**Hand-over note after the customer visit**

The customer is an aircraft maker's flight-test group that works with a university. They want a petrol-driven unmanned helicopter, with removable training gear, to demonstrate aerial observation and to train crews. They have no charging power in the field, so they want to refuel and fly again.

What they need:

- **Volume:** ten machines a year, with small changes expected between them.
- **Mass:** 10 kg with petrol and its fixed equipment aboard, training gear off.
- **Payload:** 2.5 kg. Cameras, batteries and radios count toward it.
- **Endurance:** one hour in the hover on one tank, without added payload.
- **Link:** live forward-looking video and flight data at 8 km.
- **Size:** lifting blades sweep a circle of 2.0 m at most. The rest, without training gear, is 1.9 m long at most.
- **Training gear:** it guards against tipping over at least 1.5 x 1.1 m and comes off with hand tools. One corner must carry half the machine's weight. Pupils land slightly tail-low. Training flights carry no added payload.
- **Engine failure:** the machine must still be able to come down under control, with steering.
- **Two masters:** an autopilot flies it. A safety pilot must be able to take over at any moment with the group's own 2.4 GHz, eight-channel radio sets.
- **Stopping the engine:** by radio, and by hand on the machine.
- **Starting:** one person, no ground power.
- **Surroundings:** open airfields, dry weather, dust, petrol and steady engine vibration. Batteries and radios must be reachable without taking the airframe apart.

Choice of processes and suppliers is open.

# The design

## What 10 kg asks of rotor and engine

The fixed equipment weighs 1.6 kg, of which the three battery packs are 1.06 kg. That leaves 0.9 kg for added payload, so the machine flies at up to 10.9 kg. In training it weighs 12.3 kg, with 2.3 kg of training gear.

A 1.8 m rotor sweeps 2.54 m². Its ideal hover power at 10 kg is 98^1.5 / √(2 × 1.225 × 2.54) = 390 W. The permitted 2.0 m would save only 40 W and lengthen the boom, and 1.8 m blades are sold as balanced pairs. With blade drag, tail and gears I estimate 1.3 kW, so I choose a 26 cc two-stroke of 1.7 kW. At the training weight the ideal power alone rises by 140 W, which leaves little for climbing.

## Layout choices

| Choice | Taken | Alternative, and why it loses |
|---|---|---|
| Lift and steering | one main rotor, one tail rotor | Coaxial rotors: a second head adds about 1.2 kg and saves about 0.9 kg of boom and tail |
| Engine | crankshaft upright | Crankshaft level: needs a bevel stage at full power; upright, one spur pair does it |
| Tail drive | shaft in the boom | Belt: two runs of over a metre, which stretch and need retensioning |
| Airframe | flat plates and blocks | Moulded shell: needs tools for ten machines that will keep changing |

The upper plates stand 32 mm apart, which keeps the bearing blocks short. The lower ones stand 62 mm apart, round a 58 mm crankcase.

## From crankshaft to two rotors

- The engine gives 1,700 W / 1,173 rad/s = 1.45 N m at 11,200 rpm. Gears of 12 and 96 teeth turn this into 11.6 N m at 1,400 rpm. The hover needs about 1,300 / 147 = 9 N m.
- The tooth force is 1.45 / 0.006 = 242 N. The main gear is acetal, 12 mm wide, and runs dry and light. I estimate 42 MPa in its teeth at full torque, so it is a wearing part. Its life under torque pulses and engine heat must be worked out, and a change interval set, before release.
- The main gear drives through a one-way roller clutch rated 17 N m. The tail gear is fixed to the mast, so both rotors keep turning together when the engine stops.
- Gears of 90 and 18 teeth give the tail 7,000 rpm. It must push 11.6 / 1.122 = 10 N to hold the heading.
- The 8 x 6 mm drive tube is 935 mm long. Unsupported it would whirl near 1,400 rpm, and with one middle bearing near 5,400. Three bearings leave spans of at most 250 mm, good for 19,000 rpm on rigid seats. Theirs are rubber, so this needs a test.

## Holding the blades

A 245 g blade centred at 0.49 m pulls 0.245 × 147² × 0.49 = 2.6 kN; with its grip, about 2.8 kN. A needle thrust bearing rated 8 kN static takes it. The 8 mm flap pin sees 1,400 N × 5 mm / 50 mm³ = 140 MPa. Hub and grips are 7075-T6; spindles and pins are hardened steel.

## Moving the blades

A flybar steadies the rotor for the safety pilot. At 16° pitch each blade resists with 0.245 × 0.08² / 12 × 147² × sin 16° × cos 16° = 0.75 N m. That is 27 N at the 27.5 mm pitch arm. The mixing lever passes 11/25 of it, 12 N, to each swashplate rod.

| Axis | Needs | Servo gives, continuous |
|---|---|---|
| Collective | 24 N plus about 3 N of lever weight | 0.8 / 0.018 × 60/76 = 35 N |
| Roll | at most 2 × 12 × 0.022 = 0.53 N m | 0.4 / 0.030 × 20/22 × 0.070 = 0.85 N m |
| Pitch | the same | 0.4 × 22/15 = 0.59 N m |
| Tail pitch | about 32 N, estimated | 0.4 / 0.011 = 36 N |

The roll servo rides on the collective lever, and the elevator's cross lever shares that lever's pivot, so collective does not disturb either.

The tail pushrod is a carbon tube. Unguided, it would buckle near 80 N, and a stalled servo could push 109 N. Its first mode, estimated at 32 Hz, would also fall under a push of 32 N to 32 × √(1 − 32/80) = 25 Hz, beside the rotor's 23 Hz. So two printed guides on the boom leave spans of at most 337 mm, which buckle near 80 × (901/337)² = 570 N. Their slots are 7.4 mm wide to pass the servo's arc, and let the 6 mm tube swing 1.4 × √2 = 2.0 mm at most, from corner to corner. Whether it rattles or wears there is to be tested.

A stalled servo may still bend its plate, so the switch-over board limits its travel to 26° each way.

## Standing on the ground

Two printed bows carry tube skids. Six clips hold these to a base plate with four poles, 18 x 1.5 mm and 1,010 mm long. The rear poles rise 2.5°, which lifts their tips 35 mm for tail-low landings.

Half of 12.3 kg on one tip is 60 N. At the pole's inner end this gives 61 N m, so a plate spider joins the poles and spares the 1.5 mm base sheet. Its spigots see 61,000 / 183 = 330 MPa. That rules out 6061-T6 and suits 7075-T6, which yields near 480 MPa. The poles see 60 × 0.94 = 56 N m on 296 mm³, or 190 MPa, at the spigots' tips, and 60 × 0.83 = 50 N m on about 240 mm³, or 208 MPa, at their outer screw holes. 6061-T6 yields near 275 MPa, so it bears this.

## Pieces for ten machines a year

No piece needs its own mould or die.

| Pieces | Material | Process, and what it asks |
|---|---|---|
| Frames, fin, stabiliser, flat trays | 6061-T6, 1.5 to 3 mm | laser; flat shapes without threads |
| Bearing blocks, engine mount, tail case | 6061-T6 | milled; seats bored, sides tapped in a jig |
| Flat levers | 6061-T6, 4 mm | laser, then reamed for bushes or pins |
| Hub, grips, pole spider | 7075-T6 | milled; spider cut by laser |
| Mast, spindles, shafts, pinion | 42CrMo4 | turned, the mast cut from tube; teeth hobbed, bearing seats ground |
| Main and tail drive gears | acetal | turned and hobbed |
| Fan, shroud, bows, strut eyes, pushrod guides, board box | PA12 | printed from powder; no tool for their curves |
| Shelf, payload bracket, battery tray | 5052-H32 | laser and folded |
| Base plate | galvanised steel, 1.5 mm | laser, two lips folded |
| Skids; poles, boom, struts | 6061-T4; 6061-T6 | tube, bent or sawn |
| Flybar, link rods | stainless 304 | cut and threaded |

Engine, recoil starter, carburettor, muffler, tank, servos, blades, paddles, ball links, mitre gears, bearings and all electronics but the switch-over board are bought.

## Who commands the servos

A switch-over board passes five servo signals from the autopilot or from the eight-channel receiver. Their plugs have nine and eight pins, so they cannot be swapped. The engine runs only while the board holds the kill unit open; a toggle on the left frame also earths the magneto.

Full roll and full pitch together would ask 21° of a swashplate bearing that gives 18°. The board's program therefore shrinks both signals alike and holds the combined tilt to 15°, whichever master flies. This is to be tested on the ground before the first flight.

Servos, receiver, gyro and this board draw up to 21 A at 6 V from one pack, through a 30 A fuse. Autopilot and video have separate packs. No lead crosses an endlessly turning joint. The roll servo's lead has slack, and an angle keeps the harness off the main gear. Hoses run from tank to carburettor, filler valve and overflow. The overflow ends some 95 mm from the exhaust outlet and must be led away from it. The kill unit lies under the filler valve in an ABS case, which petrol attacks, so it must move.

## Building and servicing

1. Blocks go between the upper frames, then mast, gears and clutch bell.
2. The boom slides in with its drive and the pushrod's guides. One locating screw at each end sets the mitre gears. With the rear one out and the tail case off, the plug is free and the drive tube can be drawn.
3. The engine goes in on its mount, and the lower frames close round engine and tank.
4. Landing gear, tail, controls and head follow, then trays and electronics.
5. The training gear clips on last.

Packs are strapped in the open, and radios are tied, taped or screwed on from outside, so they come off without opening the frames.

## Check against the brief

| Target | Verdict |
|---|---|
| 10 kg | to be tested on the scales; the sums here take 10 kg as given, with no reserve |
| Payload 2.5 kg | to be tested; 1.6 kg is fixed equipment, 0.9 kg is free |
| One hour | to be tested; one litre allows 0.75 / 1.3 = 0.58 kg/kWh; if the engine burns more, the tank must grow |
| Refuel and fly again | missed once a pack cannot outlast another flight; how many flights that takes is to be tested. The packs are not charged in flight and must be swapped by then, as an empty servo pack ends all steering. So each machine comes with three spare servo packs, charged before the day and changed at every refuelling. They give four flights of an hour if the servo pack's mean load stays well under 4.5 A, which is to be tested; the other packs last at least 3.3 / 0.6 = 5.5 hours. Whether four flights are enough is a question for the customer; if not, it takes more spare packs or a generator on the engine |
| 8 km link | to be tested; the video transmitter is rated 10 km, the data modem's range is still to be had from its maker |
| Circle 2.0 m | met, 1.80 m |
| Length 1.9 m | met, 1.71 m over nose tray and tail rotor |
| Training gear 1.5 x 1.1 m | met, 1.69 x 1.28 m |
| Half the weight on one corner | to be tested; spider and poles hold a steady load by these sums, clips and base sheet are not worked out |
| Training gear off with hand tools | met, six screws |
| Tail-low landing | to be tested |
| Descent without engine | clutch and tail drive allow it; to be tested |
| Takeover, engine stop | provided; to be tested. The receiver must match the group's radio sets, whose make and range we have to ask for; takeover reaches no farther |
| One-person start | met, recoil starter |
| Access | met |
| Dust, petrol and vibration | to be tested, once overflow and kill unit are moved; main gear and electronics are open |
| Ten a year | met, no dedicated moulds |

Still open: with a full tank the balance point lies about 6 mm behind the mast, by estimate. An empty one puts it (10 × 6 + 0.75 × 207) / 9.25 = 23 mm behind. Packs must therefore move forward, and added payload must be placed to suit.

design.py (build123d, millimetres) builds the pieces and their assembly, and ends with product, the parts list, where each made piece names the folder of its shop programs. Its other words: bodies: what moves as one, the first standing still; joins: how the copies of a body hold; joints: a tree, each at 0 in the pose drawn; loops: pins that close a linkage; couples: gears, screws, belts and cables; cables: drawn only; order: each copy with the way it comes from, and how far; show: about six seconds of the product at work; bends: pressed aside as the other moves; yearly: how many are made in a year; spec: the ratings, loads, sizes and flows of such a product; drives: what moves each axis; tools: tool points with their payload; balances: it walks, flies, swims or balances. Part 1 of 5:

FILE: design.py
"""Petrol-driven 10 kg unmanned helicopter on its training cross. x is forward, the mast stands at x = y = 0, -y is the right side."""

import math
from collections import defaultdict
from contextlib import contextmanager
from functools import cache

from build123d import *


# Holes and fits
PITCH = {2: 0.4, 2.5: 0.45, 3: 0.5, 4: 0.7, 5: 0.8, 6: 1.0, 8: 1.25}
CLEAR = {2: 2.2, 3: 3.4, 4: 4.5, 5: 5.5, 6: 6.6}
PILOT = {2.9: 2.3, 4.2: 3.3}
PRESS, PIN_PRESS, SLIP, PLAY, BOND, LEAD_IN = 0.03, 0.02, 0.01, 0.04, 0.02, 0.3  # SLIP: a ground shaft in a bearing; BOND: the gap for retaining compound
FLANGE, END_FLOAT = 1.1, 0.1  # the flange of an F686ZZ or F688ZZ bearing, and the end play of a shaft between two of them

# Training cross and landing gear
POLE_D, POLE_WALL, POLE_LENGTH, POLE_ANGLE = 18, 1.5, 1010, 38
POLE_SCREWS = (35, 181)  # from the inner end
POLE_KINK, POLE_KINK_R, POLE_RISE = 215, 90, 2.5  # the rear poles rise, so that the tail can drop in a landing flare
SPIDER_T, SPIDER_ROOT, SPIDER_SPIGOT, SPIDER_REACH = 10, 18, 11, 70
BASE_X, BASE_LENGTH, BASE_WIDTH, BASE_T = 16, 400, 316, 1.5
BASE_WAIST, BASE_WAIST_R, BASE_LIP, BASE_LIP_LENGTH = 183, 88, 11, 370
BASE_CORNER = (190, 131)  # the outer screw of each pole
BASE_STUDS = ((8, 0), (-38, 40))
BASE_TOP = POLE_D + BASE_T
CLIP_X, CLIP_REACH, CLIP_BAND, CLIP_LINER = (-97, 64, BASE_CORNER[0]), 13, 0.8, 1.5
SKID_D, SKID_WALL, SKID_REAR, SKID_STRAIGHT, SKID_BEND, SKID_R, SKID_TIP = 10, 1, -172, 390, 35, 45, 22
SKID_Y, SKID_Z = BASE_CORNER[1] + CLIP_REACH, BASE_TOP + CLIP_BAND + CLIP_LINER + SKID_D / 2
BOW_X, BOW_WIDTH, BOW_T, BOW_SWEEP, BOW_SLEEVE = (-75, 156), 23, 12, 19, 32

# Frames
UPPER_Y, UPPER_T, LOWER_Y, LOWER_T, FRAME_BOTTOM = 16, 2, 31, 3, 100
UPPER_OUT, LOWER_OUT = UPPER_Y + UPPER_T, LOWER_Y + LOWER_T
UPPER_OUTLINE = [(-148, 270, 4), (-124, 270, 6), (-114, 255, 4), (-57, 255, 4), (-57, 294, 3), (50, 294, 6), (82, 275, 10), (104, 248, 10), (146, 221.5, 6), (229, 221.5, 3), (229, 266, 6),
                 (190, 291, 8), (112, 291, 8), (85, 312, 6), (85, 336, 8), (22, 364, 6), (-22, 364, 6), (-148, 313, 4)]
UPPER_WINDOWS = [[(-13, 307, 3), (12, 307, 3), (12, 348, 3), (-13, 348, 3)], [(-104, 321, 1.5), (-53, 321, 2), (-53, 341, 2)], [(-135, 285, 2), (-99, 285, 2), (-99, 298, 2), (-135, 298, 2)],
                 [(150, 270, 2), (193, 270, 2), (193, 275, 2), (150, 275, 2)], [(22, 333, 2), (66, 333, 2), (66, 338, 2), (22, 346, 2)]]
LOWER_OUTLINE = [(-84, 100, 2), (2, 100, 6), (14, 87, 6), (98, 87, 6), (111, 100, 6), (166, 100, 2), (166, 121, 3), (140, 121, 8), (140, 186, 3), (274, 186, 2), (274, 175, 3), (290, 175, 3), (290, 187, 3),
                 (276, 202, 3), (259, 202, 6), (230, 223, 3), (230, 233, 3), (137, 233, 6), (85, 168, 15), (62, 138, 10), (-39, 138, 6), (-39, 208, 20), (-57, 250, 20), (-57, 273, 3), (-115, 273, 4), (-113, 240, 20), (-84, 170, 25),
                 (-82, 136, 12), (-97, 124, 3), (-97, 111, 3)]
TOP_BLOCK_Z, DRIVE_BLOCK_Z, BLOCK_T = 352, 294, 10
TOP_BLOCK_SCREWS, DRIVE_BLOCK_SCREWS = (-15, 15), (-15, 38, 66)
YOKE_ROOM, YOKE_ROOM_DEPTH = (24, 43, -9.5, 11.5, 3.2), 2.5  # the elevator yoke dips into the drive block at full forward cyclic
COUNTER_BLOCK_Z, COUNTER_BLOCK_T, COUNTER_BLOCK_SCREWS = (263.8, 312.1), 7, (-67, -80)
FRAME_JOINTS = ((-109, 263), (153, 227), (222, 227))  # where spacers tie the lower frames to the upper ones
REAR_JOINT = (COUNTER_BLOCK_SCREWS[0], COUNTER_BLOCK_Z[0] + COUNTER_BLOCK_T / 2)
UPPER_TIES, LOWER_TIES = ((94, 282), (106, 282), (182, 283)), ((-50, 144), (87, 136))
SPARE_HOLES, VENT_AT, VENT_D = ((-45, 327), (-45, 339)), (122, 187), 8.2  # the left frame has the filler valve in the vent's hole
MEMBER, MEMBER_HOLES = 10, (-18, 18)
MOUNT_Z, MOUNT_T, MOUNT_SCREWS, MOUNT_BORE = 94, 10, (21, 96), 36
SWITCH_AT, PIVOT_HEX, PIVOT_THREAD = (119, 150), 10, 6  # the ignition switch is on the left, away from the muffler

# Engine and clutch
CRANK_X, ENGINE_Z, CYLINDER_Z, PORT_X, PORT_Y = 54, MOUNT_Z + MOUNT_T, 171, -3, 46
ENGINE_FEET, STARTER_SCREWS, PORT_SCREWS = [(x, y) for x in (-20, 20) for y in (-21, 21)], ((-29, 0), (29, 0)), (-19, 19)
CARBURETTOR_SCREWS = (-16, 16)
CUP_SEAT, CUP_THREAD, CUP_LENGTH, CUP_D = 1, 9, 21, 29  # the starter cup, downward from the engine's foot
PILOT_D, PILOT_H, PILOT_PIN, PILOT_PIN_D = 13, 4, 16, 6
SHROUD_Z, SHROUD_H, SHROUD_R, SHROUD_TAIL, SHROUD_WALL, SHROUD_SCREW_R, SHROUD_SCREWS = 209, 34, 46, 91, 2, 43, (20, 105, 255)
FAN_HUB_Z, FAN_HUB_H, FAN_HUB_FLANGE, FAN_HUB_D, FAN_SCREW_R, CRANK_NOSE_D, CRANK_NOSE, KEY, KEYWAY = 212, 34, 4, 30, 18.5, 10, 17, 3, 1.4
FAN_D, FAN_H, FAN_BLADES, FAN_INLET, FAN_RING, SENSOR_Y = 76, 22, 8, 62, 1.5, 37
CLUTCH_Z, CLUTCH_T, CLUTCH_D, CLUTCH_GAP, CLUTCH_SCREW_R = FAN_HUB_Z + FAN_HUB_H, 8, 41, 0.1, 9.5
CLUTCH_SLOT, CLUTCH_HINGE, CLUTCH_SHOE, CLUTCH_TIP = 3.5, (16, 25, 55), (9.5, 75, 140), (22, 160)  # the slot's radii and angles
BELL_Z, BELL_H, BELL_BOSS, BELL_D, BELL_BORE, BELL_DEPTH, BELL_THREAD, MAGNET_Z = 245.5, 26, 5.5, 46, 43, 11.5, 8, 18

# Gears and mast
MODULE, BACKLASH, PINION_SHIFT = 1, 0.08, 0.3
PINION_TEETH, MAIN_TEETH, TAIL_TEETH, COUNTER_TEETH, MITRE_TEETH, MITRE_MOUNT, MITRE_NOSE = 12, 96, 90, 18, 20, 20, 7.5
COUNTER_X = -MODULE * (TAIL_TEETH + COUNTER_TEETH) / 2
MAIN_GEAR_Z, MAIN_GEAR_T, MAIN_GEAR_RECESS, GEAR_SCREW_R, GEAR_HUB_D = 280, 12, 4, 18.5, 28
SLEEVE_D, ONE_WAY_D, ONE_WAY_H, ONE_WAY_Z, GEAR_BUSH_H = 14, 20, 16, 273.5, 3  # an HF1416 roller clutch between two bushes
ONE_WAY_SEAT = ONE_WAY_D - 0.03  # R6, the seat of an HF1416 in light metal
GEAR_HUB_Z, GEAR_HUB_H = ONE_WAY_Z - GEAR_BUSH_H, ONE_WAY_H + 2 * GEAR_BUSH_H
FLAT_R, FLAT_LENGTH, MITRE_SCREW = 2.5, 6, 16  # the flat under each mitre gear's set screw, which stands that far from the cone's apex
TAIL_GEAR_Z, TAIL_GEAR_T, TAIL_GEAR_CUP, TAIL_GEAR_BOSS, TAIL_GEAR_BOLT = 273, 6, 6, 17, 261.5
PINION_Z, PINION_FACE, PINION_STUB, PINION_TOP, COUNTER_PINION_Z, COUNTER_PINION_FACE = 279.5, 13, 13.5, DRIVE_BLOCK_Z + BLOCK_T + FLANGE + END_FLOAT, 272.5, 7
MAST_D, MAST_BORE, MAST_Z, MAST_LENGTH = 10, 5.5, TAIL_GEAR_Z - TAIL_GEAR_BOSS, 199

# Rotor head; its own x runs along the blades, its y along the flybar
ROTOR_ANGLE, DROOP, TEETER = -61, 2, 7
BLADE_PITCHES, MIXER_ANGLES = (-6.3, -0.4), (12.3, 30.3)
HUB_Z, HUB_FOOT, HUB_BOLT_Z, HUB_WIDTH, HUB_STEM, HUB_YOKE, HUB_YOKE_H = 501, 432, 445, 20, 21, 54, 22
HUB_MAST_DEPTH = MAST_Z + MAST_LENGTH - HUB_FOOT + 4
FLAP_PIN_X, FLAP_PIN_D, FLAP_PIN_HEAD, FLAP_BUSH_D, FLAP_TRAVEL = 11, 8, 1.2, 10, 6  # the travel is each way from level
FLAP_PIN_GROUND = FLAP_PIN_D - 0.02  # f7, the shaft of an ISO 3547 bush
FLAP_EYE_D, FLAP_EYE_W, FLAP_EYE_X, FLAP_ROOM_D = 15, 12, (4, 17), 16.8
DAMPER_X, DAMPER_D, SPINDLE_ROOT_D, SPINDLE_D, SPINDLE_END, GUIDE_PIN_X = 19, 17, 10, 8, 60.5, 7.75
GRIP_X, GRIP_D, GRIP_SIZE, GRIP_SHOULDER, GRIP_FORK, GRIP_FORK_X, BLADE_BOLT_X, ARM_SCREWS = 30, 28, 24, 3, 14.3, 65, 85, (46.5, 53)  # the fork takes a standard 14 mm root
GRIP_BEARINGS, GRIP_BORE = (GRIP_X + GRIP_SHOULDER, 49.5), 11.5
ROTOR_R, BLADE_CHORD, BLADE_NOSE, BLADE_T, BLADE_ROOT_T, BLADE_ROOT_W, BLADE_HEEL, BLADE_PAD, BLADE_TAPER = 900, 80, 23, 10, 14, 34, 16.5, 22, 80
MIXER_X, MIXER_Y, MIXER_BELL, MIXER_HILLER = 24, -27.5, -14, 11
FLYBAR_Z, FLYBAR_D, FLYBAR_THREAD, PADDLE_X, PADDLE_SPAN, PADDLE_CHORD, PADDLE_T = 467, 4, 24, 252, 88, 50, 8
FLYBAR_LENGTH = 2 * (PADDLE_X + FLYBAR_THREAD - 2)
SEESAW_LENGTH, SEESAW_SIZE, SEESAW_BALL = 52, 13, 20
SEESAW_END_D, SEESAW_END = 11, 4  # the round ends let the Bell rods pass
CAGE_X, CAGE_Y, CAGE_T, CAGE_SET_Y, CAGE_TONGUE = 25, 49, 6, 54, 3
SWASH_Z, SWASH_INNER_R, SWASH_OUTER_R, SWASH_BEARING_Z = 381, 18, 31, -9.5
SWASH_BALL_W, SWASH_RELIEF, SWASH_RELIEF_ANGLE = 12, 6, 30  # the bevel under each post lets the ring tilt 15 degrees between its links
WASHOUT_Y, WASHOUT_IN, WASHOUT_OUT, WASHOUT_ANGLE = 9.5, 20, 31, 12.5
KNUCKLE_W, KNUCKLE_H, KNUCKLE_LINK = 6, 8.5, 23

# Ball links and levers
BALL_D, BALL_NECK, LINK_LENGTH, LINK_THREAD, ROD_D, ROD_THREAD = 5, 4, 14, 7.5, 2.5, 9
BALL_TOP, BALL_WAIST = 2.3, 2.8  # a slim neck, and a collar under the screw's head, let the links lean with the swashplate
ROD_SLEEVE_D, ROD_SLEEVE_LENGTH = 4, 128
LEVER_T, BUSH_D, BUSH_FLANGE, PIVOT_D = 4, 6, 2, 4
BUSH_PROUD, PIVOT_FLOAT = 0.3, 0.2  # each bush stands out of its lever, so that its turned length alone sets the end play
BUSH_LENGTH = BUSH_FLANGE + LEVER_T + BUSH_PROUD
SHOULDERS = {"Knuckle screw": KNUCKLE_W + 0.1, "Pivot screw": BUSH_LENGTH + PIVOT_FLOAT, "Long pivot screw": 2 * (BUSH_LENGTH + PIVOT_FLOAT)}
ROD_LENGTHS = {"Bell rod": 99, "Hiller rod": 22, "Flybar rod": 38, "Swash rod": 50, "Elevator link rod": 54, "Roll rod": 102, "Yoke rod": 61, "Elevator rod": 145, "Servo rod": 32, "Collective rod": 60, "Throttle rod": 173}
COLLECTIVE_PIVOT, COLLECTIVE_ANGLE, COLLECTIVE_Y, COLLECTIVE_BALL = (76, 327), 8, 23.5, 60
BELLCRANK_X, BELLCRANK_REACH, BELLCRANK_RISE, BELLCRANK_LEAN = -54, 22, 20, 12
YOKE_T, HORN_UP, HORN_DOWN, HORN_Y, HORN_PIN = 8, 30, 20, 19.3, 4.5
HORN_NOTCH, HORN_NOTCH_R = (7, 19), 6.5  # room for the right bellcrank's ball
CROSS_ARM, CROSS_SPREAD = 22, 92
ROLL_TRAVEL, ELEVATOR_TRAVEL, TAIL_TRAVEL = 33, 22, 26  # at the servos, each way: the swashplate tilts 15 degrees, and the tail blades turn 20
T_LEVER_PIVOT, T_LEVER_REACH, T_LEVER_Y = (153, 252), 18, 29.5
TRAY_T, TRAY_TOP, TRAY_SCREWS, ROLL_SERVO_X = 8, 7, (28, 46), 58
COLLECTIVE_SERVO, LOWER_SERVO, TAIL_SERVO = (200, 252), (182, 210), (-186, 256)
SERVO_LENGTH, SERVO_WIDTH, SERVO_AXIS, SERVO_UP, SERVO_DOWN, SERVO_EAR_T = 40.4, 20, 10.1, 10, 26.7, 2.5  # standard-size servo
SERVO_MID = SERVO_AXIS - SERVO_LENGTH / 2
SERVO_HOLES = [(SERVO_MID + x * 49.5 / 2, y * 5) for x in (-1, 1) for y in (-1, 1)]
WHEEL_TOP, WHEEL_T, WHEEL_D, WHEEL_INNER, WHEEL_OUTER, SPLINE_Z, SPLINE_H = 16.6, 3, 36, 11, 15, 12, 3.2
THROTTLE_AT, THROTTLE_SWING = (PORT_X, 64, 190), 37

# Boom and tail; the tail rotor's own x runs along its blades, its z along the shaft
BOOM_Z, BOOM_D, BOOM_BORE, TAIL_X, TAIL_Y, TAIL_ANGLE, TAIL_PITCH, TAIL_LAG = 291, 22, 20, -1122, -85, 9, 5, -8
BOOM_SEAT, LOCATOR_D = BOOM_D + 0.1, 3.1  # the painted boom slides in its seats, and a screw in a close hole places each end
PLUG_SEAT, PLUG_COLLAR, PLUG_LENGTH, STUB_HEX, STUB_HEX_LENGTH, STUB_COLLAR = BOOM_BORE + 0.2, 3, 28, 6, 12, 3
STUB_APEX = STUB_COLLAR + END_FLOAT + PLUG_LENGTH + 2 * FLANGE + MITRE_MOUNT  # from the collar's inner face to its gear's apex
SOCKET_D, SOCKET_LENGTH, SOCKET_PIN, SOCKET_FLOAT = 11, 28, 20, 1
BOOM_FRONT = COUNTER_X - MITRE_MOUNT - FLANGE - PLUG_COLLAR
BOOM_LENGTH = BOOM_FRONT - (TAIL_X + MITRE_MOUNT + FLANGE + PLUG_COLLAR)
DRIVE_TUBE_D, DRIVE_TUBE_BORE, DRIVE_SUPPORTS = 8, 6, (-580, -330, -830)
DRIVE_TUBE_LENGTH = COUNTER_X - TAIL_X - 2 * (STUB_APEX + SOCKET_FLOAT + STUB_HEX_LENGTH)
CLAMP_T, CLAMP_BOLT, CLAMP_HALF, CLAMP_SLIT = 8, 15, 20, 1.5
ROOT_CLAMPS, BOOM_TRAYS, BOOM_TRAY_CLAMP, STABILISER_X, FIN_CLAMP_X, CASE_BOLT_X = (-92, -116, -141), (-206, -313), 44, -856, -1047, -1087
CASE_R, CASE_NECK, COVER_SCREW_R, COVER_SCREWS, COVER_FLANGE, POST_SEAT = 16.5, 42, 13.5, (70, 180, 290), 2.5, 2
LOCATOR_AT = BOOM_FRONT - ROOT_CLAMPS[0]  # from each end of the boom
CASE_LOCATOR = MITRE_MOUNT + FLANGE + PLUG_COLLAR + LOCATOR_AT
SAW_D, CASE_SAW_PATH = 50, ((70, -34), (30, -34))
FIN_T = 1.5
FIN_OUTLINE = [(-1125, 364, 2), (-1089, 364, 22), (-1008, 296, 6), (-1016, 262, 20), (-1094, 124, 30), (-1135, 108, 2), (-1094, 259, 20), (-1095, 312, 20)]
FIN_WINDOWS = [[(-1107, 348, 3), (-1089, 348, 6), (-1060, 322, 2), (-1091, 322, 3)], [(-1086, 255, 3), (-1034, 255, 3), (-1061, 211, 3), (-1097, 211, 3)], [(-1102, 196, 3), (-1068, 196, 3), (-1095, 146, 6), (-1119, 138, 3)]]
STABILISER_HALF, STABILISER_SLOT = [(48, 0, 14), (-12, 120, 10), (-47, 120, 3), (-24, 0, 30)], [(18, 32, 3), (-17, 104, 3), (-34, 104, 3), (-20, 32, 3)]
STRUT_D, STRUT_BORE, EYE_T, EYE_NECK, EYE_PLUG, EYE_SLEEVE_D = 8, 6, 10, 14, 16, 5
TAIL_ROTOR_R, TAIL_BOLT_X, TAIL_CHORD, TAIL_NOSE, TAIL_T, TAIL_ROOT_T, TAIL_ROOT_R = 145, 40, 30, 9, 3.6, 5, 7.5
TAIL_GRIP_X, TAIL_GRIP_SIZE, TAIL_FORK, TAIL_FORK_X, TAIL_BALL_Y, TAIL_SPINDLE_END, TAIL_HUB_D, TAIL_SHAFT_D = 9.5, 15, 5.1, 32, 14, 24.5, 12, 6
TAIL_SPINDLE_D, TAIL_SEAT_D, TAIL_SEAT_X, TAIL_GRIP_BORE, TAIL_COLLAR_D = 6, 12, TAIL_GRIP_X + 2, 8.5, 8
PITCH_PLATE_Z, PITCH_PLATE_T, SLIDER_RING_Y, SLIDER_BALL, TAIL_CRANK_ARM, POST_SIZE = -24, 8, -42, 23, 35, 8
PUSHROD_D, PUSHROD_BORE, PUSHROD_LENGTH, PUSHROD_END, PUSHROD_SPIGOT = 6, 4, 853, 10, 14
ROD_GUIDES = ((-468, -4, 40.25), (-750, -5.5, 35.1))  # each guide's x, and how far its slot lies to the left of the boom's axis and below it
ROD_GUIDE_T, ROD_SLOT, ROD_PIN = 6, 7.4, 14  # the slot leaves room for the arc of the servo's ball

# Tank, trays and avionics
TANK_X, TANK_Z, TANK_SIZE, TANK_R, TANK_TIES, TIE_SLOT_Z = 207, 123, (126, 144, 61), 10, (177, 207), 191
TRIM_T, TRIM_LENGTH, TANK_PAD_X, TANK_PAD = 2, 110, 239, (38, 110, 7)
BRACKET_X, BRACKET_Z, BRACKET_Y, BRACKET_TOP, BRACKET_NOSE, BRACKET_T = (214, 274), 114.5, 74, 200, 313, 1.5
BRACKET_SCREWS, BRACKET_MEMBER, TRANSMITTER_X, ALTIMETER_X = ((220, 195), (266, 195)), (306, BRACKET_Z + BRACKET_T + MEMBER / 2), 287, 274
CAMERA_SIZE, CAMERA_DROP, CAMERA_SETBACK, CAMERA_TILT, CAMERA_MOUNT_T = 19, 33, 2, 12, 1.5
NOSE_TRAY_X, NOSE_TRAY_Z, NOSE_MEMBERS, PLATE_T = (277, 438), 187, (283, 422), 2
NOSE_PACKS, PACK_PAD = ((329, (50, 124, 34)), (389, (44, 116, 31))), (36, 56, 2)  # the front pack is a row of five sub-C cells
STRAP_Y, STRAP_W, STRAP_T = (-18, 18), 16, 2
REAR_MEMBER, REAR_TRAY_TILT, REAR_TRAY_LENGTH, REAR_TRAY_Y, REAR_PACK = (-90, 117), 7, 80, 48, (-41, (46, 72, 40))
SHELF_X, SHELF_Z, SHELF_FOOT = (232, 256), 235, 5  # the foot reaches that far round its screws
BOX_X, BOX_SIZE, BOX_WALL, BOX_FLOOR, BOX_TIE_X, BOX_TIE_W = 248, (36, 70, 20), 2, 3, -4.5, 2.5
BOARD_SIZE, BOARD_T, BOARD_HOLE, BOARD_HOLES, BOARD_Z, LID_WINDOW = (30, 64), 1.6, 3.2, ((0, -23.5), (0, 23.5)), 6, (6.2, 14.2, 30.5)
SERVO_PLUGS = {name: (10, 9.5 * k - 13.5) for k, name in enumerate(("collective", "roll", "tail", "elevator", "throttle"))}
SUPPLY_PLUG, KILL_PLUG, RECEIVER_PLUG, PILOT_PLUG = (10, -24.5), (-11, -23), (-11, -5), (-11, 17)
GUARD_X, GUARD_Z, GUARD_W, GUARD_H, GUARD_T = (-50, 60), 293.5, 20, 12, 1.5  # on the left side
CABLE_CLIPS = (*[(x, UPPER_OUT + GUARD_T, 300) for x in (-40, 10, 52)], (145, UPPER_OUT, 285))
MODEM_AT, MODEM_TIE_Z, MODEM_W, MODEM_T = (-92, 244), 235, 24, 14
KILL_AT = (124, 119)

X, Y, Z, ORIGIN = Vector(1, 0, 0), Vector(0, 1, 0), Vector(0, 0, 1), Vector(0, 0, 0)
UP, DOWN = (Align.CENTER, Align.CENTER, Align.MIN), (Align.CENTER, Align.CENTER, Align.MAX)


def at(origin, z=Z, x=None):
    return Location(Plane(origin, x_dir=x, z_dir=z))


def polar(r, degrees):
    return r * math.cos(math.radians(degrees)), r * math.sin(math.radians(degrees))


def outline(points):
    """A polygon; a third number rounds that corner."""
    with BuildSketch() as sketch:
        Polygon(*[p[:2] for p in points], align=None)
        for x, y, r in (p for p in points if len(p) == 3):
            fillet(sketch.vertices().sort_by_distance((x, y, 0))[0], r)
    return sketch.sketch


def oblong(x0, x1, y0, y1, r=0):
    return outline([(x, y, r) if r else (x, y) for x, y in ((x0, y0), (x1, y0), (x1, y1), (x0, y1))])


def star(hub, tips):
    """A lever's outline: a round hub, and an arm that tapers to each tip (x, y, radius)."""
    with BuildSketch() as sketch:
        Circle(hub)
        for x, y, r in tips:
            way, spread = math.degrees(math.atan2(y, x)), math.degrees(math.acos((hub - r) / math.hypot(x, y)))
            rim = [(cx + polar(cr, way + s * spread)[0], cy + polar(cr, way + s * spread)[1]) for cx, cy, cr, s in ((0, 0, hub, -1), (x, y, r, -1), (x, y, r, 1), (0, 0, hub, 1))]
            Polygon(*rim, align=None)
            with Locations((x, y)):
                Circle(r)
    return sketch.sketch


def spin(profile, mode=Mode.ADD):
    """Revolves a profile of (radius, z) about Z."""
    revolve(Plane.XZ * outline(profile), Axis.Z, mode=mode)


def bore(d, depth, *places):
    with Locations(*places):
        Cylinder(d / 2, depth, align=DOWN, mode=Mode.SUBTRACT)


def fit_bore(d, depth, *places):
    """A reamed or bored hole with a lead-in."""
    bore(d, depth, *places)
    with Locations(*places):
        Cone(d / 2, d / 2 + LEAD_IN, LEAD_IN, align=DOWN, mode=Mode.SUBTRACT)


def tap(d, depth, *places):
    """A blind metric thread, drilled three pitches deeper."""
    bore(d, depth, *places)
    bore(d - PITCH[d], depth + 3 * PITCH[d], *places)


def bar(a, b, d):
    with Locations(at(a, Vector(b) - Vector(a))):
        Cylinder(d / 2, (Vector(b) - Vector(a)).length, align=UP)


def set_screw_flat(z):
    """A flat on the +y side of a 6 mm shaft; its ends also hold the gear along the shaft."""
    with Locations((0, FLAT_R, z)):
        Box(FLAT_LENGTH, 1, FLAT_LENGTH, align=(Align.CENTER, Align.MIN, Align.CENTER), mode=Mode.SUBTRACT)


def servo_window(place, t, screw=CLEAR[3]):
    extrude(place * oblong(SERVO_MID - 20.6, SERVO_MID + 20.6, -10.3, 10.3, 2), -t, mode=Mode.SUBTRACT)
    bore(screw, t, *[place * Pos(p) for p in SERVO_HOLES])


def flank(teeth, radius, shift=0.0):
    """Half the angle of an involute tooth at that radius, in degrees."""
    pressure, base = math.radians(20), MODULE * teeth / 2 * math.cos(math.radians(20))
    roll = math.acos(min(base / radius, 1))
    return math.degrees((math.pi / 2 + 2 * shift * math.tan(pressure) - BACKLASH / MODULE) / teeth + math.tan(pressure) - pressure - math.tan(roll) + roll)


def gear(teeth, shift=0.0):
    """A spur gear's outline, with a tooth on +x."""
    root, tip = MODULE * (teeth / 2 + shift - 1.25), MODULE * (teeth / 2 + shift + 1)
    low = max(root, MODULE * teeth / 2 * math.cos(math.radians(20)))
    edges = []
    for k in range(teeth):
        rise, fall = ([polar(r, 360 * k / teeth + s * flank(teeth, r, shift)) for r in (root, low, (low + tip) / 2, tip)] for s in (-1, 1))
        edges += [Edge.make_three_point_arc(*rise[1:]), Edge.make_line(rise[3], fall[3]), Edge.make_three_point_arc(*fall[1:]), Edge.make_line(fall[0], polar(root, 360 * (k + 1) / teeth - flank(teeth, root, shift)))]
        edges += [Edge.make_line(*side[:2]) for side in (rise, fall) if low > root]
    return Face(Wire(edges))


def aerofoil(x, nose, chord, thick, edge):
    """A symmetric section across X with its nose at y = -nose and a blunt trailing edge."""
    stations = [(k / 10) ** 2 for k in range(11)]
    half = [5 * thick * (0.2969 * s**0.5 - 0.126 * s - 0.3516 * s**2 + 0.2843 * s**3 - 0.1036 * s**4) + edge / 2 * s for s in stations]
    upper, lower = ([Vector(x, chord * s - nose, side * h) for s, h in zip(stations, half)] for side in (1, -1))
    return Face(Wire([Edge.make_spline(upper[::-1] + lower[1:], parameters=list(range(21))), Edge.make_line(lower[-1], upper[-1])]))


def channel(half, t, height):
    """The section of a bent U that opens toward +y: its outside at ±half, its underside at y = 0."""
    return outline([(-half, height), (-half, 0, 2 * t), (half, 0, 2 * t), (half, height), (half - t, height), (half - t, t, t), (t - half, t, t), (t - half, height)])


def tube(d, inside, length):
    with BuildPart() as part:
        Cylinder(d / 2, length, align=UP)
        if inside:
            bore(inside, length, (0, 0, length))
    return part.part


def lever(hub, tips):
    """A flat lever with a bush seat in its hub and a tapped hole for a link ball at each tip."""
    with BuildPart() as part:
        extrude(star(hub, [(*p, 3.5) for p in tips]), LEVER_T)
        fit_bore(BUSH_D, LEVER_T, (0, 0, LEVER_T))
        bore(2, LEVER_T, *[(*p, LEVER_T) for p in tips])
    return part.part


def both_sides(xs, half, z):
    return [at((x, s * half, z), s * Y) for x in xs for s in (-1, 1)]


# Training cross and landing gear


def pole_screws(sx, sy):
    inward = polar(POLE_SCREWS[1] - POLE_SCREWS[0], POLE_ANGLE)
    return [(sx * (BASE_CORNER[0] - k * inward[0]), sy * (BASE_CORNER[1] - k * inward[1])) for k in (1, 0)]


def make_front_pole():
    with BuildPart() as part:
        add(tube(POLE_D, POLE_D - 2 * POLE_WALL, POLE_LENGTH))
        for d, z in zip((CLEAR[4], PILOT[4.2]), POLE_SCREWS):
            bore(d, POLE_D / 2, at((POLE_D / 2, 0, z), X))
    return part.part


def make_rear_pole():
    with BuildPart() as part:
        with BuildLine(Plane.XZ) as path:
            Line((0, 0), (0, POLE_KINK))
            bend = CenterArc((POLE_KINK_R, POLE_KINK), POLE_KINK_R, 180, -POLE_RISE)
            PolarLine(bend @ 1, POLE_LENGTH - POLE_KINK - bend.length, 90 - POLE_RISE)
        with BuildSketch():
            Circle(POLE_D / 2)
            Circle(POLE_D / 2 - POLE_WALL, mode=Mode.SUBTRACT)
        sweep(path=path.line)
        for d, z in zip((CLEAR[4], PILOT[4.2]), POLE_SCREWS):
            bore(d, POLE_D / 2, at((POLE_D / 2, 0, z), X))
    return part.part


def make_pole_spider():
    fork = BASE_CORNER[0] - BASE_CORNER[1] / math.tan(math.radians(POLE_ANGLE))
    seat = BASE_CORNER[1] / math.sin(math.radians(POLE_ANGLE)) - POLE_SCREWS[1]
    half = [(0, SPIDER_ROOT / 2), (seat - 5, SPIDER_ROOT / 2, 2), (seat - 0.5, SPIDER_SPIGOT / 2, 1), (seat + SPIDER_REACH, SPIDER_SPIGOT / 2, 2)]
    with BuildPart() as part:
        with BuildSketch():
            Rectangle(2 * fork + SPIDER_ROOT, 30)
            for x, angle in ((fork, POLE_ANGLE), (fork, -POLE_ANGLE), (-fork, 180 + POLE_ANGLE), (-fork, 180 - POLE_ANGLE)):
                add(Pos(x, 0) * Rot(Z=angle) * outline([(p[0], -p[1], *p[2:]) for p in half] + half[::-1]))
        extrude(amount=SPIDER_T)
        bore(11, SPIDER_T, (*BASE_STUDS[0], SPIDER_T))  # room for a stud's head
        bore(4, SPIDER_T, *[(*pole_screws(sx, sy)[0], SPIDER_T) for sx in (-1, 1) for sy in (-1, 1)])
    return part.part


def make_base_plate():
    with BuildPart() as part:
        extrude(at((-BASE_LIP_LENGTH / 2, 0, BASE_T), X, -Y) * channel(BASE_WIDTH / 2, BASE_T, BASE_LIP), BASE_LIP_LENGTH)
        with BuildSketch():
            RectangleRounded(BASE_LENGTH, BASE_WIDTH - 8 * BASE_T, 6)
        extrude(amount=BASE_T)
        with BuildSketch():
            with GridLocations(2 * BASE_WAIST + BASE_LENGTH, 0, 2, 1):
                SlotCenterToCenter(BASE_LENGTH, 2 * BASE_WAIST_R)
        extrude(amount=BASE_T, mode=Mode.SUBTRACT)
        bore(CLEAR[4], BASE_T, *[(*p, BASE_T) for sx in (-1, 1) for sy in (-1, 1) for p in pole_screws(sx, sy)])
        bore(PILOT[4.2], BASE_T, *[(x, s * BASE_CORNER[1], BASE_T) for x in CLIP_X[:2] for s in (-1, 1)])
        bore(CLEAR[5], BASE_T, *[(*p, BASE_T) for p in BASE_STUDS])
    return part.part


def make_skid():
    with BuildPart() as part:
        with BuildLine(Plane.XZ) as path:
            straight = Line((0, 0), (SKID_STRAIGHT, 0))
            bend = CenterArc((SKID_STRAIGHT, SKID_R), SKID_R, -90, SKID_BEND)
            PolarLine(bend @ 1, SKID_TIP, SKID_BEND)
        with BuildSketch(Plane.YZ):
            Circle(SKID_D / 2)
            Circle(SKID_D / 2 - SKID_WALL, mode=Mode.SUBTRACT)
        sweep(path=path.line)
    return part.part


def make_landing_bow():
    drop, w, sleeve = SKID_Z - FRAME_BOTTOM, BOW_WIDTH / 2, SKID_Z - BASE_TOP
    outer, inner = [(72, 0, 55), (SKID_Y + 4, drop + 4)], [(SKID_Y - 6.5, drop - 1), (66, -BOW_T, 50)]
    with BuildPart() as part:
        arch = outer + inner
        extrude(Plane.YZ * outline([(-p[0], *p[1:]) for p in arch[::-1][2:]] + arch + [(-p[0], *p[1:]) for p in inner[::-1]]), 2 * BOW_WIDTH, both=True)
        extrude(Plane.XZ * outline([(-w, 0), (w, 0), (w, -BOW_T), (w + BOW_SWEEP, drop - 1), (BOW_SWEEP - w, drop - 1), (-w, -BOW_T)]), SKID_Y + 10, both=True, mode=Mode.INTERSECT)
        for y in (-SKID_Y, SKID_Y):
            bar((BOW_SWEEP - BOW_SLEEVE / 2, y, drop), (BOW_SWEEP + BOW_SLEEVE / 2, y, drop), 2 * sleeve)
            bore(SKID_D + 0.2, BOW_SLEEVE, at((BOW_SWEEP + BOW_SLEEVE / 2, y, drop), X))
        bore(CLEAR[3], BOW_T, *[(0, y, 0) for y in MEMBER_HOLES])
    return part.part


# Frames: x and y of these flat pieces are the helicopter's x and z

UPPER_SCREWS = [*[(x, TOP_BLOCK_Z + BLOCK_T / 2) for x in TOP_BLOCK_SCREWS], *[(x, DRIVE_BLOCK_Z + BLOCK_T / 2) for x in DRIVE_BLOCK_SCREWS], *UPPER_TIES]
COUNTER_SCREWS = [(x, z + COUNTER_BLOCK_T / 2) for x in COUNTER_BLOCK_SCREWS for z in COUNTER_BLOCK_Z]
ROOT_BOLTS = [(x, BOOM_Z + s * CLAMP_BOLT) for x in ROOT_CLAMPS for s in (-1, 1)]
BOW_MEMBERS = [(x, FRAME_BOTTOM + MEMBER / 2) for x in BOW_X]
NOSE_MEMBER_Z = NOSE_TRAY_Z - MEMBER / 2


def make_upper_frame():
    t = UPPER_T
    with BuildPart() as part:
        extrude(outline(UPPER_OUTLINE), t)
        for window in UPPER_WINDOWS:
            extrude(outline(window), t, mode=Mode.SUBTRACT)
        servo_window(Pos(*COLLECTIVE_SERVO, t), t)
        bore(CLEAR[3], t, *[(*p, t) for p in (*UPPER_SCREWS, *COUNTER_SCREWS, *ROOT_BOLTS, *FRAME_JOINTS, T_LEVER_PIVOT, *SPARE_HOLES)])
        bore(PIVOT_THREAD + 0.2, t, (*COLLECTIVE_PIVOT, t))
        bore(LOCATOR_D, t, (ROOT_CLAMPS[0], BOOM_Z, t))  # for the boom's locating screw on the left side
        bore(7, t, (COUNTER_BLOCK_SCREWS[1], BOOM_Z + 5, t))  # sight hole at the boom's end
    return part.part


def make_lower_frame():
    t = LOWER_T
    with BuildPart() as part:
        extrude(outline(LOWER_OUTLINE), t)
        servo_window(Pos(*LOWER_SERVO, t) * Rot(Z=180), t)
        extrude(outline([(230, 200, 1.5), (250, 200, 1.5), (230, 212, 1.5)]), t, mode=Mode.SUBTRACT)
        for x in TANK_TIES:
            extrude(Pos(x, TIE_SLOT_Z) * oblong(-3.5, 3.5, -1.5, 1.5, 1), t, mode=Mode.SUBTRACT)
        for s in (-1, 1):
            extrude(Pos(MODEM_AT[0] + s * (MODEM_W / 2 + 1), MODEM_TIE_Z) * oblong(-1.5, 1.5, -4.5, 4.5, 1), t, mode=Mode.SUBTRACT)
        bore(CLEAR[3], t, *[(*p, t) for p in (*FRAME_JOINTS, REAR_JOINT, *LOWER_TIES, *BOW_MEMBERS, REAR_MEMBER, *BRACKET_SCREWS, (NOSE_MEMBERS[0], NOSE_MEMBER_Z))])
        bore(CLEAR[4], t, *[(x, MOUNT_Z + MOUNT_T / 2, t) for x in MOUNT_SCREWS])
        bore(6.2, t, (*SWITCH_AT, t))
        bore(VENT_D, t, (*VENT_AT, t))
    return part.part


def tapped_spacer(length, depth=9):
    with BuildPart() as part:
        Cylinder(3.5, length)
        tap(3, depth, Pos(Z=length / 2), at((0, 0, -length / 2), -Z))
    return part.part


def make_upper_spacer():
    return tapped_spacer(2 * UPPER_Y)


def make_lower_spacer():
    return tapped_spacer(2 * LOWER_Y)


def make_shelf_spacer():
    return tapped_spacer(2 * (LOWER_Y - BRACKET_T), 10)


def make_frame_spacer():
    return tube(7, CLEAR[3], LOWER_Y - UPPER_OUT)


def make_pivot_spacer():
    """A nut on each end draws the frame against its hexagon."""
    end, r, relief = COLLECTIVE_Y - BUSH_FLANGE, PIVOT_THREAD / 2, PIVOT_THREAD / 2 - 0.65
    half = [(relief, UPPER_Y), (relief, UPPER_Y + 1.5), (r, UPPER_Y + 1.5), (r, end - 0.4), (r - 0.4, end), (0, end)]
    with BuildPart() as part:
        spin([(x, -z) for x, z in half[::-1]] + half)
        with BuildSketch():
            RegularPolygon(PIVOT_HEX / 2, 6, major_radius=False)
        extrude(amount=UPPER_Y, both=True)
        tap(3, 5, Pos(Z=end), at((0, 0, -end), -Z))
    return part.part


def make_gear_guard():
    """An angle that keeps the leads off the main gear; its corner lies on the X axis."""
    with BuildPart() as part:
        extrude(Plane.YZ.offset(GUARD_X[0]) * outline([(0, 0), (GUARD_W, 0), (GUARD_W, GUARD_T), (GUARD_T, GUARD_T), (GUARD_T, GUARD_H), (0, GUARD_H)]), GUARD_X[1] - GUARD_X[0])
        bore(CLEAR[3], GUARD_T, *[at((x, GUARD_T, DRIVE_BLOCK_Z + BLOCK_T / 2 - GUARD_Z), Y) for x in DRIVE_BLOCK_SCREWS[:2]])
    return part.part


def make_lever_post():
    with BuildPart() as part:
        add(tube(8, 3, T_LEVER_Y - UPPER_OUT))
    return part.part


def make_cross_member():
    with BuildPart() as part:
        Box(MEMBER, 2 * LOWER_Y, MEMBER)
        tap(3, 8.5, *both_sides([0], LOWER_Y, 0))
        bore(3, MEMBER, *[(0, y, MEMBER / 2) for y in MEMBER_HOLES])
    return part.part


def make_top_block():
    with BuildPart() as part:
        extrude(oblong(-20, 20, -UPPER_Y, UPPER_Y, 1), BLOCK_T)
        fit_bore(22 + BOND, 6, Pos(Z=BLOCK_T))  # seat of a 6900 bearing
        bore(19, BLOCK_T, Pos(Z=BLOCK_T))
        tap(3, 7, *both_sides(TOP_BLOCK_SCREWS, UPPER_Y, BLOCK_T / 2))
    return part.part


def make_drive_block():
    with BuildPart() as part:
        extrude(oblong(-20, CRANK_X + 17, -UPPER_Y, UPPER_Y, 1), BLOCK_T)
        fit_bore(22 + BOND, 6, at(ORIGIN, -Z))  # seat of a 6900 bearing
        bore(19, BLOCK_T, Pos(Z=BLOCK_T))
        fit_bore(16 + BOND, BLOCK_T, (CRANK_X, 0, BLOCK_T), at((CRANK_X, 0, 0), -Z))  # seat of two F688 bearings
        bore(16, BLOCK_T, (24, 0, BLOCK_T))
        extrude(Pos(Z=BLOCK_T) * oblong(*YOKE_ROOM), -YOKE_ROOM_DEPTH, mode=Mode.SUBTRACT)
        tap(3, 8, *both_sides(DRIVE_BLOCK_SCREWS, UPPER_Y, BLOCK_T / 2))
    return part.part


def make_countershaft_block():
    with BuildPart() as part:
        extrude(oblong(-84, COUNTER_X + 9, -UPPER_Y, UPPER_Y, 1), COUNTER_BLOCK_T)
        fit_bore(13 + BOND, COUNTER_BLOCK_T, (COUNTER_X, 0, COUNTER_BLOCK_T), at((COUNTER_X, 0, 0), -Z))  # seat of an F686 bearing
        tap(3, 8, *both_sides(COUNTER_BLOCK_SCREWS, UPPER_Y, COUNTER_BLOCK_T / 2))
    return part.part


def make_engine_mount():
    with BuildPart() as part:
        extrude(oblong(MOUNT_SCREWS[0] - 7 - CRANK_X, MOUNT_SCREWS[1] + 7 - CRANK_X, -LOWER_Y, LOWER_Y, 1), MOUNT_T)
        fit_bore(MOUNT_BORE, MOUNT_T, at(ORIGIN, -Z))  # centres the starter round its cup
        bore(CLEAR[5], MOUNT_T, *[(*p, MOUNT_T) for p in ENGINE_FEET])
        bore(4, MOUNT_T, *[(*p, MOUNT_T) for p in STARTER_SCREWS])
        tap(4, 10, *both_sides([x - CRANK_X for x in MOUNT_SCREWS], LOWER_Y, MOUNT_T / 2))
    return part.part


# Fan, clutch, gears and mast


def shroud_body(inset):
    """The shroud's outside, or with an inset the room in it."""
    r, top, tail = SHROUD_R - inset, SHROUD_H - inset, inset - SHROUD_TAIL
    with BuildPart() as part:
        extrude(star(r, [(-SHROUD_TAIL - 20, 0, 24 - inset)]) & oblong(tail - 1, r + 1, -r - 1, r + 1), top)
        extrude(Plane.XZ * outline([(tail, 0), (r + 1, 0), (r + 1, top), (tail, top, 31 - inset)]), r + 1, both=True, mode=Mode.INTERSECT)
        fillet([e for e in part.edges() if e.center().Z > 3 and abs(e.center().Y) + max(e.center().X, 0) > 10 and e.bounding_box().min.Z > 1], 5 - inset)
    return part.part


def make_fan_shroud():
    screws = [polar(SHROUD_SCREW_R, a) for a in SHROUD_SCREWS]
    with BuildPart() as part:
        add(shroud_body(0))
        add(shroud_body(SHROUD_WALL), mode=Mode.SUBTRACT)
        with Locations(*screws):
            Cylinder(3.6, 14, align=UP)
        bore(PILOT[2.9], 10, *[at((*p, 0), -Z) for p in screws])
        bore(FAN_INLET, 2 * SHROUD_WALL, Pos(Z=SHROUD_H))  # air inlet
    return part.part


def make_fan_hub():
    r, top = FAN_HUB_D / 2, FAN_HUB_H
    with BuildPart() as part:
        spin([(0, 0), (22, 0), (22, FAN_HUB_FLANGE), (r, FAN_HUB_FLANGE), (r, top - 0.5), (r - 0.5, top), (0, top)])
        fit_bore(CRANK_NOSE_D, top, at(ORIGIN, -Z))
        fit_bore(PILOT_D, top - CRANK_NOSE - 1, Pos(Z=top))  # takes the clutch pilot
        extrude(oblong(0, CRANK_NOSE_D / 2 + KEYWAY, -KEY / 2, KEY / 2), CRANK_NOSE + 1, mode=Mode.SUBTRACT)  # keyway for a 3 x 3 key, DIN 6885
        bore(3, FAN_HUB_FLANGE, *[(*polar(FAN_SCREW_R, a), FAN_HUB_FLANGE) for a in range(0, 360, 90)])
        tap(4, 9, *[(x, 0, top) for x in (-CLUTCH_SCREW_R, CLUTCH_SCREW_R)])
    return part.part


def make_fan():
    with BuildPart() as part:
        add(tube(FAN_D, FAN_HUB_D + 0.3, 3))
        with BuildSketch():
            with PolarLocations(30, FAN_BLADES, 22.5):
                Rectangle(15, 1.6, rotation=-25)
        extrude(amount=FAN_H)
        with Locations((0, 0, FAN_H - FAN_RING)):
            add(tube(FAN_D, FAN_INLET, FAN_RING))  # ties the blades' free edges
        bore(CLEAR[3], 3, *[(*polar(FAN_SCREW_R, a), 3) for a in range(0, 360, 90)])
    return part.part


def make_clutch_shoe():
    """Two leading shoes on springy necks: they take up at about 5300 rpm and hold 4.3 N m at 11200."""
    with BuildPart() as part:
        Cylinder(CLUTCH_D / 2 - CLUTCH_GAP, CLUTCH_T, align=UP)
        with BuildSketch() as slot:
            for r, start, end in (CLUTCH_HINGE, CLUTCH_SHOE):
                SlotArc(Edge.make_circle(r, Plane.XY, start, end), CLUTCH_SLOT)
            for ends in ((CLUTCH_HINGE[::2], CLUTCH_SHOE[:2]), (CLUTCH_SHOE[::2], CLUTCH_TIP)):
                SlotArc(Edge.make_line(*[polar(*p) for p in ends]), CLUTCH_SLOT)
        for turn in (0, 180):
            extrude(Rot(Z=turn) * slot.sketch, CLUTCH_T, mode=Mode.SUBTRACT)
        fit_bore(PILOT_PIN_D, CLUTCH_T, at(ORIGIN, -Z))
        bore(CLEAR[4], CLUTCH_T, *[(x, 0, CLUTCH_T) for x in (-CLUTCH_SCREW_R, CLUTCH_SCREW_R)])
    return part.part


def make_clutch_pilot():
    """Its head centres the shoe in the fan hub, and its pin runs in the bell's bearing."""
    head, tight, r = (PILOT_D - SLIP) / 2, (PILOT_PIN_D + PIN_PRESS) / 2, (PILOT_PIN_D - SLIP) / 2
    with BuildPart() as part:
        spin([(0, -PILOT_H), (head - 0.3, -PILOT_H), (head, 0.3 - PILOT_H), (head, 0), (tight, 0), (tight, CLUTCH_T), (r, CLUTCH_T), (r, PILOT_PIN - 0.5), (r - 0.5, PILOT_PIN), (0, PILOT_PIN)])
    return part.part


def make_clutch_liner():
    return tube(BELL_BORE - 0.1, CLUTCH_D, CLUTCH_T + 2)


MAGNET_SEATS = [at((*polar(BELL_D / 2 - 2.1, a), MAGNET_Z), polar(1, a)) for a in (30, 210)]


def make_clutch_bell():
    r, under = BELL_D / 2, at(ORIGIN, -Z)
    with BuildPart() as part:
        spin([(0, 0), (r, 0), (r, BELL_H - 1), (r - 1, BELL_H), (7, BELL_H), (7, BELL_H + BELL_BOSS), (0, BELL_H + BELL_BOSS)])
        bore(BELL_BORE, BELL_DEPTH, under)
        fit_bore(13 + BOND, 5, under * Pos(Z=-BELL_DEPTH))  # seat of a 686 bearing
        bore(10, BELL_DEPTH + 5.5, under)
        bore(BELL_THREAD, BELL_H + BELL_BOSS, under)
        bore(4.05, 2.1, *[seat * Pos(Z=2.1) for seat in MAGNET_SEATS])  # for the speed sensor's magnets
        bore(10, BELL_H - BELL_DEPTH, *[(*polar(14.5, a), BELL_H) for a in range(0, 360, 60)])  # vents
    return part.part


def make_pinion():
    shoulder, top, r = BELL_Z + BELL_H + BELL_BOSS - PINION_Z, PINION_TOP - PINION_Z, 4 - SLIP / 2
    collar = DRIVE_BLOCK_Z - FLANGE - PINION_Z
    with BuildPart() as part:
        spin([(0, shoulder - PINION_STUB), (3.2, shoulder - PINION_STUB), (4, shoulder - PINION_STUB + 0.8), (4, shoulder - 2.5), (3.1, shoulder - 2.5), (3.1, shoulder), (5, shoulder), (5, collar), (r, collar), (r, top - 0.3), (r - 0.3, top), (0, top)])
        extrude(gear(PINION_TEETH, PINION_SHIFT), PINION_FACE)
        tap(4, 9, Pos(Z=top))
    return part.part


def make_main_gear():
    with BuildPart() as part:
        extrude(gear(MAIN_TEETH, -PINION_SHIFT), MAIN_GEAR_T)
        bore(84, MAIN_GEAR_RECESS, Pos(Z=MAIN_GEAR_T), at(ORIGIN, -Z))
        fit_bore(GEAR_HUB_D, MAIN_GEAR_T, Pos(Z=MAIN_GEAR_T - MAIN_GEAR_RECESS))
        bore(14, MAIN_GEAR_T, *[(*polar(32.5, a), MAIN_GEAR_T) for a in range(0, 360, 45)])
        bore(CLEAR[3], MAIN_GEAR_T, *[(*polar(GEAR_SCREW_R, a), MAIN_GEAR_T) for a in range(0, 360, 90)])
    return part.part


def make_gear_hub():
    r, seat, low, rim = GEAR_HUB_D / 2 - PLAY / 2, MAIN_GEAR_T - MAIN_GEAR_RECESS, GEAR_HUB_Z - MAIN_GEAR_Z, GEAR_SCREW_R + 4
    top = low + GEAR_HUB_H
    with BuildPart() as part:
        spin([(0, low), (r - 0.5, low), (r, low + 0.5), (r, seat), (rim, seat), (rim, seat + 4), (r, seat + 4), (r, top), (0, top)])
        fit_bore(ONE_WAY_SEAT, GEAR_HUB_H, at((0, 0, low), -Z), Pos(Z=top))
        bore(3, 4, *[(*polar(GEAR_SCREW_R, a), seat + 4) for a in range(0, 360, 90)])
    return part.part


def make_gear_bush():
    """One on each side of the roller clutch: they take the mesh's 250 N, and run on the sleeve while the rotor overruns."""
    r, hole = (ONE_WAY_SEAT + PRESS) / 2, (SLEEVE_D + PRESS) / 2
    with BuildPart() as part:
        spin([(hole, 0), (r, 0), (r, GEAR_BUSH_H - 0.3), (r - 0.3, GEAR_BUSH_H), (hole, GEAR_BUSH_H)])
    return part.part

def make_gear_sleeve():
    """The roller clutch grips it, and it carries the lift to the lower mast bearing."""
    r, flange, top = (SLEEVE_D - SLIP) / 2, GEAR_HUB_Z + GEAR_HUB_H + END_FLOAT - MAST_Z, DRIVE_BLOCK_Z - MAST_Z
    with BuildPart() as part:
        spin([(MAST_D / 2, 0), (r - 0.5, 0), (r, 0.5), (r, flange), (8.5, flange), (8.5, top - 0.5), (6.8, top), (MAST_D / 2, top)])
        bore(4.1, SLEEVE_D, at((0, SLEEVE_D / 2, TAIL_GEAR_BOLT - MAST_Z), Y))
    return part.part


def make_tail_drive_gear():
    floor, cup = GEAR_HUB_Z - 0.5 - TAIL_GEAR_Z, GEAR_HUB_D / 2 + 3.5
    with BuildPart() as part:
        extrude(gear(TAIL_TEETH), TAIL_GEAR_T)
        spin([(0, -TAIL_GEAR_BOSS), (10, -TAIL_GEAR_BOSS), (11, 1 - TAIL_GEAR_BOSS), (11, -TAIL_GEAR_CUP), (cup, -TAIL_GEAR_CUP), (cup, 0), (0, 0)])
        bore(GEAR_HUB_D + 1, TAIL_GEAR_T - floor, Pos(Z=TAIL_GEAR_T))
        fit_bore(SLEEVE_D, TAIL_GEAR_BOSS + floor, Pos(Z=floor))
        bore(16, TAIL_GEAR_T, *[(*polar(28, a), TAIL_GEAR_T) for a in range(0, 360, 60)])
        bore(4.1, 22, at((0, 11, TAIL_GEAR_BOLT - TAIL_GEAR_Z), Y))
    return part.part


def make_countershaft():
    low, top, r = COUNTER_BLOCK_Z[0] + 3 - COUNTER_PINION_Z, COUNTER_BLOCK_Z[1] + 4 - COUNTER_PINION_Z, 3 - SLIP / 2
    with BuildPart() as part:
        spin([(0, low), (r - 0.3, low), (r, low + 0.3), (r, -0.5), (4, -0.5), (4, COUNTER_PINION_FACE + 0.5), (r, COUNTER_PINION_FACE + 0.5), (r, top - 0.3), (r - 0.3, top), (0, top)])
        extrude(gear(COUNTER_TEETH), COUNTER_PINION_FACE)
        set_screw_flat(BOOM_Z + MITRE_SCREW - COUNTER_PINION_Z)
    return part.part


def make_mast():
    r = (MAST_D - SLIP) / 2
    with BuildPart() as part:
        spin([(MAST_BORE / 2, 0), (r - 0.5, 0), (r, 0.5), (r, MAST_LENGTH - 0.5), (r - 0.5, MAST_LENGTH), (MAST_BORE / 2, MAST_LENGTH)])
        bore(4.1, MAST_D, at((0, MAST_D / 2, TAIL_GEAR_BOLT - MAST_Z), Y))
        bore(4.1, MAST_D, at((0, MAST_D / 2, HUB_BOLT_Z - MAST_Z), Y))
    return part.part


def make_mast_collar():
    with BuildPart() as part:
        spin([(MAST_D / 2, 0), (6.8, 0), (6.8, 0.5), (9, 0.5), (9, 6), (MAST_D / 2, 6)])
        bore(3, 9, at((9, 0, 3.25), X), at((-9, 0, 3.25), -X))
    return part.part


# Rotor head: z = 0 of the hub, grip and pitch arm lies in the blades' plane, and that of the spindle, whose z runs outward along it, at the mast's axis


def flap_room():
    """The section of the pocket in which a spindle's eye rocks: its flat sides guide the eye."""
    with BuildSketch() as room:
        Circle(FLAP_ROOM_D / 2)
        Rectangle(FLAP_EYE_W + 0.2, 2 * FLAP_ROOM_D, mode=Mode.INTERSECT)
        fillet([v for v in room.vertices() if abs(v.Y) > 1], 3.2)
    return room.sketch


def make_rotor_hub():
    stem, yoke, high, foot, seesaw = HUB_STEM / 2, HUB_YOKE / 2, HUB_YOKE_H / 2, HUB_FOOT - HUB_Z, FLYBAR_Z - HUB_Z
    half = [(stem, foot, 1), (stem, -high, 4.5), (yoke, -high + 0.5, 1.5), (yoke, high - 0.5, 1.5), (stem, high)]
    with BuildPart() as part:
        extrude(Plane.XZ * outline(half + [(-p[0], *p[1:]) for p in half[::-1]]), HUB_WIDTH / 2, both=True)
        extrude(Plane.XZ * oblong(3 - stem, stem - 3, seesaw - 10.5, seesaw + 10.5, 2.5), HUB_WIDTH / 2, both=True, mode=Mode.SUBTRACT)
        fit_bore(7 + BOND, HUB_STEM, at((stem, 0, seesaw), X), at((-stem, 0, seesaw), -X))  # seats of two 683 bearings
        for s in (-1, 1):
            extrude(at((s * yoke, 0, 0), s * X, Y) * flap_room(), FLAP_EYE_X[0] - 1 - yoke, mode=Mode.SUBTRACT)
            bore(DAMPER_D, yoke - DAMPER_X, at((s * yoke, 0, 0), s * X))
        fit_bore(FLAP_PIN_GROUND - PIN_PRESS, HUB_WIDTH, *[at((s * FLAP_PIN_X, -s * HUB_WIDTH / 2, 0), -s * Y) for s in (-1, 1)])
        fit_bore(MAST_D, HUB_MAST_DEPTH, at((0, 0, foot), -Z))
        bore(4.1, HUB_WIDTH, at((0, HUB_WIDTH / 2, HUB_BOLT_Z - HUB_Z), Y))
        fit_bore(2 + BOND, 8, *[at((x, 0, foot), -Z) for x in (-GUIDE_PIN_X, GUIDE_PIN_X)])
        bore(3, high, Pos(Z=high))
    return part.part


def make_head_button():
    with BuildPart() as part:
        spin([(CLEAR[3] / 2, 0), (7, 0), (7, 6), (19.5, 7), (20, 7.5), (20, 9), (19, 10), (3.4, 10), (CLEAR[3] / 2, 8.3)])
    return part.part


def make_spindle():
    root, r, eye, (inner, outer) = SPINDLE_ROOT_D / 2, (SPINDLE_D - SLIP) / 2, FLAP_EYE_D / 2, FLAP_EYE_X
    with BuildPart() as part:
        spin([(0, inner), (eye - 0.5, inner), (eye, inner + 0.5), (eye, outer), (root, DAMPER_X - 0.2), (root, GRIP_X), (r, GRIP_BEARINGS[0] - 0.2), (r, SPINDLE_END - 0.3), (r - 0.3, SPINDLE_END), (0, SPINDLE_END)])
        Box(2 * FLAP_EYE_D, FLAP_EYE_W, SPINDLE_END, align=UP, mode=Mode.INTERSECT)
        tap(5, 12, Pos(Z=SPINDLE_END))
        fit_bore(FLAP_BUSH_D, FLAP_EYE_W, at((0, FLAP_EYE_W / 2, FLAP_PIN_X), Y))
    return part.part


def make_flap_pin():
    """The pull of blade and grip, 2.8 kN, bends it to 140 MPa. Its head and a circlip keep it in the hub; z = 0 lies under the head."""
    r, groove, end = FLAP_PIN_GROUND / 2, -HUB_WIDTH - 0.05, -HUB_WIDTH - 2.3
    with BuildPart() as part:
        spin([(0, end), (r - 0.4, end), (r, end + 0.4), (r, groove - 0.9), (3.8, groove - 0.9), (3.8, groove), (r, groove), (r, 0), (5, 0), (5, FLAP_PIN_HEAD), (0, FLAP_PIN_HEAD)])  # groove to DIN 471
    return part.part


def make_damper_spacer():
    return tube(13, SPINDLE_ROOT_D + 0.1, GRIP_X - HUB_YOKE / 2 - 0.2)


def make_bearing_sleeve():
    """It lies between the outer rings, so that the pull passes to the thrust bearing and not through the balls."""
    return tube(15.9, 13, GRIP_BEARINGS[1] - GRIP_BEARINGS[0] - 5)


def grip_blank():
    """A blade grip as turned."""
    end = BLADE_BOLT_X + GRIP_SIZE / 2 - 2
    with BuildPart() as part:
        bar((GRIP_X, 0, 0), (end, 0, 0), GRIP_D)
        fit_bore(16 + BOND, end - GRIP_X - GRIP_SHOULDER, at((end, 0, 0), X))  # seat of two 688 bearings and a needle thrust bearing 8 x 16
        bore(GRIP_BORE, end - GRIP_X, at((end, 0, 0), X))
    return part.part


def make_blade_grip():
    half, end = GRIP_SIZE / 2, BLADE_BOLT_X + GRIP_SIZE / 2 - 2
    with BuildPart() as part:
        add(grip_blank())
        extrude(outline([(GRIP_X - 1, -half), (end, -half, 10), (end, half, 10), (GRIP_X - 1, half)]), half, both=True, mode=Mode.INTERSECT)
        extrude(Plane.XZ * oblong(GRIP_FORK_X, end + 2, -GRIP_FORK / 2, GRIP_FORK / 2, 1), half, both=True, mode=Mode.SUBTRACT)
        bore(5.1, GRIP_SIZE, (BLADE_BOLT_X, 0, half))
        bore(3, half, *[at((x, -half, 0), -Y) for x in ARM_SCREWS])
    return part.part
